Laboratory staff who run liquid chromatographs need to push liquid from a hand syringe into a valve, union or column, to prime a pump, flush a line or fill a sample loop. They need a straight adapter with a female Luer socket at one end and a 1/16 inch connection for a 10-32 coned port at the other. It must leave no unswept pocket at the port's floor, and the user must see how far it has gone in before fastening it. Slip-tip and lock-tip syringes must both seat.

The stainless ports have a 10-32 UNF thread 5 mm deep and a 40° cone, about 2.1 mm across at 7.9 mm below the face. A 1.65 mm pilot bore follows, with its floor 9.9 to 11.2 mm below the face. Ports sit close together. Users have quarter-inch open wrenches.

The socket follows ISO 594-1: 6% taper, 4.270 to 4.315 mm at the mouth, at least 7.5 mm deep. For 5 mm behind the mouth nothing may exceed 6.73 mm across, except standard lock lugs of 7.8 mm span.

We are a small fittings maker with milling, grinding, turning, laser welding, tube work and cleaning. Suppliers offer moulding, sintering, brazing, seals and plating.

| Target or limit | Value |
|---|---|
| Yearly volume | 2,000 |
| Cost to make | 15 US dollars at most |
| Length | 60 mm at most |
| Width | 9 mm at most |
| Mass, as it may hang on a loose line | 6 g at most |
| Liquid pressure from the syringe | 10 bar |
| Pressure lost, water at 20 °C, 1 mL/s | 0.1 bar at most |
| Straight pull when removing the syringe | 70 N |
| Length in view outside the port, bottomed but not fastened | 8 mm at least |
| Liquids | water, methanol, ethanol, acetonitrile |
| Temperature | 4 °C to steam at 121 °C |

---

**What the two ends demand**

1. **Loads.** At 10 bar the liquid pushes the syringe out with 1.0 MPa × π/4 × 4.29² = 14 N. Removing the syringe can put 70 N along the adapter. Tightening into the port loads the fastening far more than the liquid does, so that decides how much thread must engage.

2. **A loose fastening on a plain tube.** A single turned body with its own thread and sealing cone has a fixed tip length. Cut for a floor at 9.9 mm, it leaves 1.3 mm open in a port 11.2 mm deep, or 1.3 × π/4 × 1.65² = 2.8 µL unswept. I use a hub on a 1/16 inch tube, with a nut and ferrule that slide. The user bottoms the tube first, and the ferrule then grips it wherever that port needs it.

**Sealing in a cone we do not make**

3. **One metal ferrule.** A polymer ferrule seals with less torque and can be moved, but it may creep and lose clamp load when steamed under load. I choose 316 stainless, which suits the liquids and the steam. The ferrule tapers from 2.1 to 3.65 mm over 3.0 mm, 29° included. Being more slender than the 40° port, it touches first in a ring at its nose and closes on the tube. An equal angle would spread the force along the cone.

4. **Ferrule fit and length.** Its 1.65 mm bore clears the 1.59 mm tube by 0.06 mm, so it slides until first tightened. At 4.9 mm long, it leaves the nut's end 7.9 − 4.9 = 3.0 mm inside the port.

5. **Nut.** The quarter-inch wrench fixes the head at 6.35 mm across flats and 7.33 mm across corners. A finger knob of, say, 12 mm would break the 9 mm width limit. I estimate 600 N mm for a quarter turn past finger tight. The clamp force is then 600 / (0.2 × 4.78) = 628 N.
   - After the lip and end chamfer, 2.2 mm of full thread is engaged. Shear at the 4.25 mm pitch diameter is 628 / (π × 4.25 × 2.2 / 2) = 43 MPa.
   - The end bears on a ring of the ferrule's back, 2.96 mm outside and 1.7 mm inside, at 628 / 4.6 = 137 MPa.
   - The 7.6 mm shank keeps the head 4.6 mm off the port's face, so the torque goes into the ferrule.

**How long and how wide the tube should be**

6. **Bore.** At 1 mL/s, a 0.5 mm bore loses 0.28 bar in wall friction alone. A 0.75 mm bore comes to about 0.09 bar with its end losses, too near the limit. A 1.0 mm bore loses 0.017 bar in friction and 0.012 bar at the ends. It leaves a 0.295 mm wall under the ferrule.

7. **Length.** Working back from the deepest port: 11.2 mm inserted, 8 mm in view, 4.9 mm of ferrule, 10.9 mm of nut and 5.9 mm in the hub make 40.9 mm. The 60 mm overall limit would allow about 51 mm. I take 42.4 mm, because extra length only adds leverage on a thin tube.

**A Luer hub from small bar**

8. **Hub size.** A 15 mm hub from bar that fills the 9 mm width, 7.7 mm across flats and turned to 6.7 mm over the front 5 mm, would weigh about 4.5 g after boring. With the nut and tube it would break the 6 g limit. I start from 8 mm round bar, which the lugs need, cut it back behind them to a 6.0 mm hexagon and keep its flats as the grip.

9. **Socket.** The taper, extended to the mouth plane, is 4.29 mm across, and it ends 8.5 mm deep. Standard rigid syringe tips, 3.925 to 3.990 mm at the end, wedge 4.7 to 6.5 mm in over the socket's tolerance. They stay at least 2 mm clear of the taper's end. A 0.5 mm lead-in guides the tip, and a 118° drill cone drains to the tube.

10. **Seating inside a lock collar.** The hexagon's corners measure 6.93 mm, too wide for a collar. The barrel is therefore turned to 5.6 mm and the corners of the 0.8 mm flange are milled to 6.7 mm. The flange backs the lead-in, which opens to 5.29 mm and would leave only 0.155 mm of wall on the bare barrel.

11. **Lock lugs.** On a plain flange a lock-tip syringe seats but is held by its taper alone. That would save larger bar and a milling operation, but the saving doesn't outweigh a syringe blowing off. Two lugs therefore stand on opposite flats of the flange and span 7.8 mm. Each is 2.8 mm wide and 0.8 mm thick, so even the 70 N pull shears them at only 70 / (2 × 2.8 × 0.8) = 16 MPa.

12. **Joining hub and tube.** Turning both in one piece means a 1.0 mm bore 42 diameters deep. Adhesive would meet solvents and steam. A swage of 316 on 316 springs back and may leak. I weld without filler. One laser seam at the socket's floor keeps liquid out of the seat, and one at the nose takes bending. The 1.65 mm seat leaves a 0.03 mm gap per side. The nose narrows to 2.3 mm around a 1.85 mm lead-in, which leaves a thin 0.225 mm rim to melt onto the tube.

**Making 2,000 a year**

A metal injection mould at, say, 10,000 dollars would add 5 dollars to each adapter in the first year. Stock bar and tube need no such tooling.

- **Hub:** turned from 8 mm round bar, flats and lugs milled, socket finished to its taper and parted. A second chucking makes the nose and seat.
- **Tube:** cut from drawn capillary, ends faced square, outside edges broken 0.05 mm. The bore must be free of burrs.
- **Nut:** turned from hexagon bar, drilled, threaded to class 2A and parted, then chamfered at the back. The thread runs out on a 4.0 mm neck.
- **Ferrule:** bore, cone and back turned from round bar in one chucking so that they run true, then tumbled.
- **Bought in:** bar and capillary only.

**Putting it together from the tip end**

1. Degrease, polish, passivate and dry all four pieces.
2. Stand the hub on a depth pin and slide the tube in until it is flush with the socket's floor.
3. Tack the nose, weld the floor through the Luer mouth under argon, then weld the nose.
4. Passivate again. Test for pull, leaks and free flow.
5. Slide on the nut, head first, then the ferrule, wide end first. Leave the ferrule unset.

**Check against the brief**

| Target | Verdict |
|---|---|
| 2,000 a year | Met: stock material, no moulds |
| Cost | Not costed; served by stock bar and no moulds, but the lugs add to it |
| Length | Met: 51.5 mm |
| Width | Met: 7.33 mm at the nut's corners, and 7.8 mm across the lugs |
| Mass | Met: 4.2 g. The lugs, 2.28 mm² each in outline, add only 2 × 2.28 × 0.8 × 0.008 = 0.03 g |
| 10 bar | To be tested. The lugs should hold a lock tip. Twisted home, a slip tip's taper should hold about 47 N against 14 N |
| Pressure loss | Met by calculation: 0.03 bar; the flow test must show that the weld leaves the bore clear |
| 70 N pull | To be tested at the welds and at the ferrule's grip; the tube carries 70 / 1.20 = 58 MPa |
| Length in view | Met: 9.5 mm in the deepest port |
| Port, pocket and wrench | Wrench met: the head is 6.35 mm. When first fastened, the tube bottoms at either floor depth if held there while tightening, but the gap around it, from the floor up through the end of the cone to the ferrule, still holds up to about 0.9 µL, so the pocket is missed by that much. Question to the buyer: may this gap stay? If not, the tube's end needs a seal pressed against the floor, to be worked out and tested in solvent and steam |
| Luer socket and collar | Met: taper 4.29 mm when extended to the mouth plane, 6%, 8.5 mm deep; 6.7 mm at the flange and 7.8 mm across its lugs |
| Liquids and temperature | Met by material; welds to be tested after steaming |

**Trade-offs**

- A slip-tip syringe that is only pushed in holds about 21 N at a friction of 0.25, and less when wet. It can blow off, and solvent could hit the user's eyes, so the instructions say to twist it home. The hazard stays open: the twisted hold must be tested wet at 10 bar, and the buyer must be asked whether slip tips may be used at that pressure. The lugs hold lock-tip syringes only; slip tips still rely on the twist.
- The lugs take larger bar, and the grip's flats must now be milled too. The whole adapter's cost, lugs included, is to be worked out against 15 dollars.
- The tube is weak sideways. A 2 N side load at the mouth, 34 mm from the nut's back, gives 2 × 34 / 0.33 = about 205 MPa, near the yield of soft 316. The syringe must be supported, and nothing on the adapter does that. Before release I must measure the side load of a hand at the plunger; if it comes near 2 N, the adapter needs a support for the hub or syringe, as the port fixes the tube's outside and a smaller bore adds little strength.
- Once set, the ferrule stays on the tube at the depth of that port. A deeper port then leaves up to 1.3 mm open, or 2.8 µL unswept, and a shallower one may leak. That misses the brief if the adapter moves between ports. Question to the buyer: will each adapter stay with one port? If not, it needs a ferrule that can be moved, to be worked out for steam and the 70 N pull.
- Only rising torque and a counted quarter turn tell the user when to stop, and the thread load suits metal ports only.
- An unset ferrule and nut slide off if the tip is lowered.
- Hydrochloric acid and long soaks in bleach pit the steel.

The model that follows still has a tube without an end seal. I won't release it until the buyer has settled the questions of the gap, of slip tips at 10 bar and of moving between ports.

design.py (build123d, millimetres) builds the pieces and their assembly, and ends with product, the parts list, where each made piece names the folder of its shop programs. Its other words: bodies: what moves as one, the first standing still; joins: how the copies of a body hold; joints: a tree, each at 0 in the pose drawn; after: joints that move first; stops: copies that meet at the end of a range; followers: pushed along until they touch; order: each copy with the way it comes from, and how far; show: about six seconds of the product at work; stands: false if it is held, hung or bolted down; comes_out: pulls right out; pushed: stays until it is moved on; yearly: how many are made in a year; spec: the ratings, loads, sizes and flows of such a product; tolerances: datums, sizes and fits that matter, by piece.

FILE: design.py
"""Female Luer adapter for 1/16 inch coned ports: hub, tube, nut and ferrule, all of 316 stainless."""
from math import cos, radians, tan

from build123d import *


# Tube: 1/16 inch capillary
TUBE_D = 1.59
TUBE_BORE = 1.0
TUBE_L = 42.4
TUBE_BREAK = 0.05
PILOT_L = 2.0  # tube past the ferrule, for the pilot bore of a 10-32 coned port

# Ferrule: more slender than the port's 40 degree cone, so that its nose bites first
FERRULE_D = 3.65
FERRULE_L = 4.9
FERRULE_NOSE_D = 2.1
FERRULE_NOSE_R = 0.15
FERRULE_CONE_L = 3.0
FERRULE_BACK_L = 0.6
FERRULE_BACK_ANGLE = 30
FERRULE_BORE = 1.65  # a slip fit until it is first tightened

# Nut: 10-32 UNF-2A male fitting
THREAD_D = 4.78  # class 2A crests, 4.651 to 4.803
THREAD_PITCH = 0.794
THREAD_L = 6.2
NUT_END_D = 3.6
NUT_LIP_L = 0.2
NUT_LIP_R = 0.1
NECK_D = 4.0  # the thread runs out on it
SHANK_L = 7.6
HEAD_AF = 6.35
HEAD_L = 3.3
HEAD_FACE_D = 6.1
HEAD_CHAMFER_ANGLE = 30
NUT_BORE = 1.7  # spins freely on the tube

# Hub, measured from its nose
HUB_AF = 6.0
HUB_L = 15.0
NOSE_FACE_D = 2.3
NOSE_D = 3.4
NOSE_L = 5.6
NOSE_R = 14.0
GRIP_END = 9.5
GRIP_BACK_ANGLE = 20
BARREL_D = 5.6
FLANGE_T = 0.8  # a hexagon that carries the lock lugs
FLANGE_D = 6.7  # corners broken by 0.1 to the ISO 594-2 hub size, 6.73 at most, so that a lock syringe seats too
LUG_SPAN = 7.8  # across the two lugs that hold a lock syringe's collar
LUG_W = 2.8
LUER_D = 4.29  # mouth of the ISO 594-1 female Luer socket, 4.270 to 4.315
LUER_TAPER = 0.06
LUER_L = 8.5
LUER_LEAD_IN = 0.5
DRILL_POINT = 118  # the socket's floor drains into the tube
SEAT_D = 1.65  # right through to the socket; a slip fit on drawn tube of up to 1.615
SEAT_MOUTH_D = 1.85  # lead-in for the tube, closed by the weld
SEAT_MOUTH_ANGLE = 120


def corners(af):
    """A hexagon's size across its corners."""
    return af / cos(radians(30))


def rise(run, angle):
    return run * tan(radians(angle))


AXIS_Z = corners(HUB_AF) / 2
HEAD_R = corners(HEAD_AF) / 2 + 0.05  # turned faces run out just past the corners
HUB_R = corners(HUB_AF) / 2 + 0.05
HEAD_CHAMFER = rise(HEAD_R - HEAD_FACE_D / 2, HEAD_CHAMFER_ANGLE)
LUER_FLOOR_R = (LUER_D - LUER_TAPER * LUER_L) / 2
SEAT_L = HUB_L - LUER_L - rise(LUER_FLOOR_R - SEAT_D / 2, 90 - DRILL_POINT / 2)  # the tube ends flush with the socket's floor

# Places along the tube, from its tip
NUT_AT = PILOT_L + FERRULE_L
NUT_L = SHANK_L + HEAD_L
HUB_AT = TUBE_L - SEAT_L
NUT_TRAVEL = HUB_AT - NUT_AT - NUT_L  # back to the hub
OFF_TIP = NUT_AT + NUT_L  # forward until ferrule and nut have both left the tube

# Turned outlines as (radius, z); z runs from the end that faces the port
FERRULE_OUTLINE = [
    (FERRULE_NOSE_D / 2, 0),
    (FERRULE_D / 2, FERRULE_CONE_L),
    (FERRULE_D / 2, FERRULE_L - FERRULE_BACK_L),
    (FERRULE_D / 2 - rise(FERRULE_BACK_L, FERRULE_BACK_ANGLE), FERRULE_L),
]
SHANK_OUTLINE = [
    (NUT_END_D / 2, 0),
    (NUT_END_D / 2, NUT_LIP_L),
    (THREAD_D / 2, NUT_LIP_L + (THREAD_D - NUT_END_D) / 2),
    (THREAD_D / 2, THREAD_L - (THREAD_D - NECK_D) / 2),
    (NECK_D / 2, THREAD_L),
    (NECK_D / 2, SHANK_L),
]
NOSE_OUTLINE = [(NOSE_FACE_D / 2, 0), (NOSE_D / 2, (NOSE_D - NOSE_FACE_D) / 2), (HUB_R, NOSE_L)]
BARREL_OUTLINE = [
    (HUB_R, GRIP_END - rise(HUB_R - BARREL_D / 2, GRIP_BACK_ANGLE)),
    (BARREL_D / 2, GRIP_END),
    (BARREL_D / 2, HUB_L - FLANGE_T),
    (FLANGE_D / 2, HUB_L - FLANGE_T),
    (FLANGE_D / 2, HUB_L),
]
SOCKET_OUTLINE = [
    (LUER_D / 2 + LUER_LEAD_IN, HUB_L),
    ((LUER_D - LUER_TAPER * LUER_LEAD_IN) / 2, HUB_L - LUER_LEAD_IN),
    (LUER_FLOOR_R, HUB_L - LUER_L),
    (0, HUB_L - LUER_L - rise(LUER_FLOOR_R, 90 - DRILL_POINT / 2)),
]


def make_hub():
    with BuildPart() as hub:
        with BuildSketch():
            RegularPolygon(HUB_AF / 2, 6, major_radius=False)
        extrude(amount=HUB_L)
        # Hollow-curved nose with a chamfered end
        with BuildSketch(Plane.XZ):
            with BuildLine():
                Polyline(NOSE_OUTLINE[2], (HUB_R, 0), *NOSE_OUTLINE[:2])
                RadiusArc(*NOSE_OUTLINE[1:], NOSE_R)
            make_face()
        revolve(axis=Axis.Z, mode=Mode.SUBTRACT)
        # Barrel, and the corners of the flange
        with BuildSketch(Plane.XZ):
            Polygon(*BARREL_OUTLINE, (HUB_R, HUB_L), align=None)
        revolve(axis=Axis.Z, mode=Mode.SUBTRACT)
        # Lock lugs, on two opposite flats of the flange
        with BuildSketch(Plane.XY.offset(HUB_L - FLANGE_T)):
            Circle(LUG_SPAN / 2)
            Rectangle(2 * LUG_SPAN, LUG_W, rotation=-30, mode=Mode.INTERSECT)
        extrude(amount=FLANGE_T)
        # Luer socket
        with BuildSketch(Plane.XZ):
            Polygon((0, HUB_L), *SOCKET_OUTLINE, align=None)
        revolve(axis=Axis.Z, mode=Mode.SUBTRACT)
        # Tube seat
        with Locations(-Plane.XY):
            CounterSinkHole(SEAT_D / 2, SEAT_MOUTH_D / 2, counter_sink_angle=SEAT_MOUTH_ANGLE)
    return hub.part


def make_tube():
    with BuildPart() as tube:
        with BuildSketch():
            Circle(TUBE_D / 2)
        extrude(amount=TUBE_L)
        chamfer(tube.edges().filter_by(GeomType.CIRCLE), TUBE_BREAK)
        Hole(TUBE_BORE / 2)
    return tube.part


def make_nut():
    with BuildPart() as nut:
        # Head, chamfered on both sides
        with BuildSketch(Plane.XY.offset(SHANK_L)):
            RegularPolygon(HEAD_AF / 2, 6, major_radius=False)
        extrude(amount=HEAD_L)
        with BuildSketch(Plane.XZ):
            for z, depth in ((SHANK_L, HEAD_CHAMFER), (NUT_L, -HEAD_CHAMFER)):
                Polygon((HEAD_FACE_D / 2, z), (HEAD_R, z), (HEAD_R, z + depth), align=None)
        revolve(axis=Axis.Z, mode=Mode.SUBTRACT)
        # Rounded lip, thread and neck
        with BuildSketch(Plane.XZ):
            Polygon((0, 0), *SHANK_OUTLINE, (0, SHANK_L), align=None)
        revolve(axis=Axis.Z)
        fillet(nut.edges().filter_by(GeomType.CIRCLE).sort_by(Axis.Z)[0], NUT_LIP_R)
        Hole(NUT_BORE / 2)
    return nut.part


def make_ferrule():
    with BuildPart() as ferrule:
        with BuildSketch(Plane.XZ):
            Polygon((0, 0), *FERRULE_OUTLINE, (0, FERRULE_L), align=None)
        revolve(axis=Axis.Z)
        fillet(ferrule.edges().filter_by(GeomType.CIRCLE).sort_by(Axis.Z)[0], FERRULE_NOSE_R)
        Hole(FERRULE_BORE / 2)
    return ferrule.part


if __name__ == "__main__":
    assembly = Compound(children=[
        Location((0, HUB_AT, AXIS_Z), (-90, 0, 30)) * make_hub(),  # Hub-1
        Location((0, 0, AXIS_Z), (-90, 0, 0)) * make_tube(),  # Tube-1
        Location((0, NUT_AT, AXIS_Z), (-90, 0, 0)) * make_nut(),  # Nut-1
        Location((0, PILOT_L, AXIS_Z), (-90, 0, 0)) * make_ferrule(),  # Ferrule-1
    ])

MATERIAL = "stainless steel 316"
STEEL = {"material": MATERIAL, "finish": "polished stainless steel"}
TO_HUB, TO_TIP = [0, 1, 0], [0, -1, 0]
PORT_DEPTH = 7.9  # from the face of a 10-32 port, threaded 5 deep, to the nose of the set ferrule
NUT_ENTRY = PORT_DEPTH - FERRULE_L
NUT_TURN = round(NUT_ENTRY / THREAD_PITCH * 360)
TUBE_ENTRY = PORT_DEPTH + PILOT_L
LUER_ENTRY = 5.6  # where a syringe wedges
ON_GRIP = [HUB_AF / 2, HUB_AT + (NOSE_L + GRIP_END) / 2, AXIS_Z]
ON_HEAD = [0, NUT_AT + SHANK_L + HEAD_L / 2, AXIS_Z + HEAD_AF / 2]

product = {
    "name": "Female Luer adapter, 1/16 inch",
    "yearly": 2000,
    "pieces": {
        "Hub": {"folder": "hub", **STEEL},
        "Tube": {"folder": "tube", **STEEL},
        "Nut": {"folder": "nut", **STEEL,
                "threads": [{"male": True, "d": THREAD_D, "pitch": THREAD_PITCH, "from": [0, 0, NUT_LIP_L], "to": [0, 0, THREAD_L]}]},
        "Ferrule": {"folder": "ferrule", **STEEL},
    },
    "bodies": {"stem": ["Hub-1", "Tube-1"], "nut": ["Nut-1"], "ferrule": ["Ferrule-1"]},
    # Two laser seams without filler, made on a depth pin: the one in the socket's floor, welded through the Luer mouth,
    # keeps liquid out of the seat; the one at the nose takes the bending
    "joins": [["Hub-1", "Tube-1", "weld"]],
    # Nut and ferrule are free, as sold; once a port has set the ferrule, it stays on the tube and traps the nut
    "joints": [
        {"name": "nut", "type": "turn-slide", "on": "stem", "moves": "nut", "at": [0, NUT_AT, AXIS_Z], "axis": TO_HUB,
         "range": [-OFF_TIP, NUT_TRAVEL], "comes_out": True},
        {"name": "ferrule", "type": "turn-slide", "on": "stem", "moves": "ferrule", "at": [0, PILOT_L, AXIS_Z], "axis": TO_HUB,
         "range": [-OFF_TIP, NUT_TRAVEL], "after": {"nut.slide": NUT_TRAVEL}, "comes_out": True},
    ],
    "stops": [
        {"joint": "nut.slide", "at": NUT_TRAVEL, "between": ["Nut-1", "Hub-1"]},
        {"joint": "ferrule.slide", "at": NUT_TRAVEL, "between": ["Ferrule-1", "Nut-1"]},
    ],
    "followers": [{"joint": "ferrule.slide", "between": ["Ferrule-1", "Nut-1"], "pushed": True}],
    "order": [
        {"put": ["Hub-1"]},
        {"put": ["Tube-1"], "from": TO_TIP, "travel": SEAT_L + 2},
        {"put": ["Nut-1"], "from": TO_TIP, "travel": OFF_TIP + 2},
        {"put": ["Ferrule-1"], "from": TO_TIP, "travel": NUT_AT + 2},
    ],
    "show": [
        {"move": {"nut.slide": NUT_TRAVEL}, "seconds": 1},
        {"move": {"ferrule.slide": NUT_TRAVEL}, "seconds": 1},
        {"move": {"nut.slide": NUT_ENTRY, "ferrule.slide": NUT_ENTRY}, "seconds": 1.5},
        {"move": {"nut.slide": 0, "ferrule.slide": 0, "nut.turn": -NUT_TURN}, "seconds": 2.5, "steady": True},
    ],
    "stands": False,
    "tolerances": {"Hub": {"datums": [[NOSE_FACE_D / 2 - 0.1, 0, 0], [0, 0, SEAT_L / 2]],
                           "features": [{"at": [0, 0, SEAT_L / 2], "size": [0, 0.03]}]}},  # a narrow gap for the weld
    "spec": {
        "size": [None, HUB_AT + HUB_L, None],
        "grams": 4.2,
        "mates": [["Hub-1", "luer female"], ["Nut-1", "10-32 fitting"]],
        "wetted": ["Hub-1", "Tube-1", "Ferrule-1"],
        "meets": ["water", "ethanol", "methanol", "acetonitrile", "autoclave"],
        "range_c": [4, 121],
        "bar": 10,  # 14 N on the syringe; the lugs hold a lock tip, but a slip tip must be twisted home: its taper then holds about 47 N, and 21 N if only pushed in
        "flows": [{"of": "water", "bar": 10, "in": [0, HUB_AT + HUB_L - 1, AXIS_Z], "out": [0, 0.5, AXIS_Z], "bore": TUBE_BORE}],
        "loads": [{"in": "Hub-1", "bar": 10}, {"in": "Tube-1", "bar": 10},
                  {"on": "Hub-1", "newtons": 70, "way": TO_HUB, "at": [0, HUB_AT + GRIP_END, AXIS_Z]}],
        "acts": [
            {"act": "bottom the tube in the port", "mate": "10-32 port", "from": 0, "to": TUBE_ENTRY, "grip": "Hub-1", "at": ON_GRIP,
             "by": ["floor of the port"], "curve": [[0, 0], [PORT_DEPTH, 0.1], [TUBE_ENTRY - 0.1, 0.2], [TUBE_ENTRY, 4]], "source": "worked"},
            # The nut pushes the ferrule ahead of it into the port, until its own thread meets the port's
            {"act": "slide nut and ferrule down", "joint": "nut.slide", "from": NUT_TRAVEL, "to": NUT_ENTRY, "grip": "Nut-1", "at": ON_HEAD,
             "hold": "Hub-1", "by": [["Nut-1", "Tube-1"], "drag of the loose ferrule"],
             "curve": [[NUT_TRAVEL, 0.007], [NUT_ENTRY, 0.009]], "source": "worked"},
            {"act": "fitting nut", "joint": "nut.turn", "from": 0, "to": -NUT_TURN, "grip": "Nut-1", "at": ON_HEAD,
             "by": ["thread of the port", "wedging of the ferrule in the port's cone"],
             "curve": [[0, 3], [120 - NUT_TURN, 5], [90 - NUT_TURN, 100], [-NUT_TURN, 600]], "source": "worked, a quarter turn past finger tight"},
            # In the syringe acts one hand holds the hub and the other moves the syringe
            {"act": "luer slip", "mate": "luer male", "from": 0, "to": LUER_ENTRY, "grip": "Hub-1", "at": ON_GRIP,
             "by": ["wedging of the syringe's taper"], "curve": [[0, 0], [LUER_ENTRY - 0.3, 0.2], [LUER_ENTRY, 27]], "source": "usual Luer test load"},
            {"act": "twist the syringe home, still pressing", "mate": "luer male", "from": 0, "to": 90, "grip": "Hub-1", "at": ON_GRIP,
             "by": ["friction of the syringe's taper"], "curve": [[0, 0], [10, 50], [90, 100]], "source": "usual Luer test torque, N mm"},
            {"act": "syringe plunger", "mate": "5 ml syringe", "from": 0, "to": 44, "grip": "Hub-1", "at": ON_GRIP,
             "by": ["seal of the plunger", "back pressure"], "curve": [[0, 0], [0.5, 6], [2, 4], [44, 4]], "source": "usual, into an open line"},
            {"act": "pull the syringe off", "mate": "luer male", "from": LUER_ENTRY, "to": 0, "grip": "Hub-1", "at": ON_GRIP,
             "by": ["friction of the syringe's taper"], "curve": [[LUER_ENTRY, 47], [LUER_ENTRY - 0.3, 0.2], [0, 0]],
             "source": "worked for a straight pull at a friction of 0.25; a twist eases it"},
            {"act": "undo the nut", "joint": "nut.turn", "from": -NUT_TURN, "to": 0, "grip": "Nut-1", "at": ON_HEAD,
             "by": ["thread of the port", "clamp load on the ferrule"], "curve": [[-NUT_TURN, 400], [45 - NUT_TURN, 5], [0, 3]], "source": "worked"},
        ],
    },
}
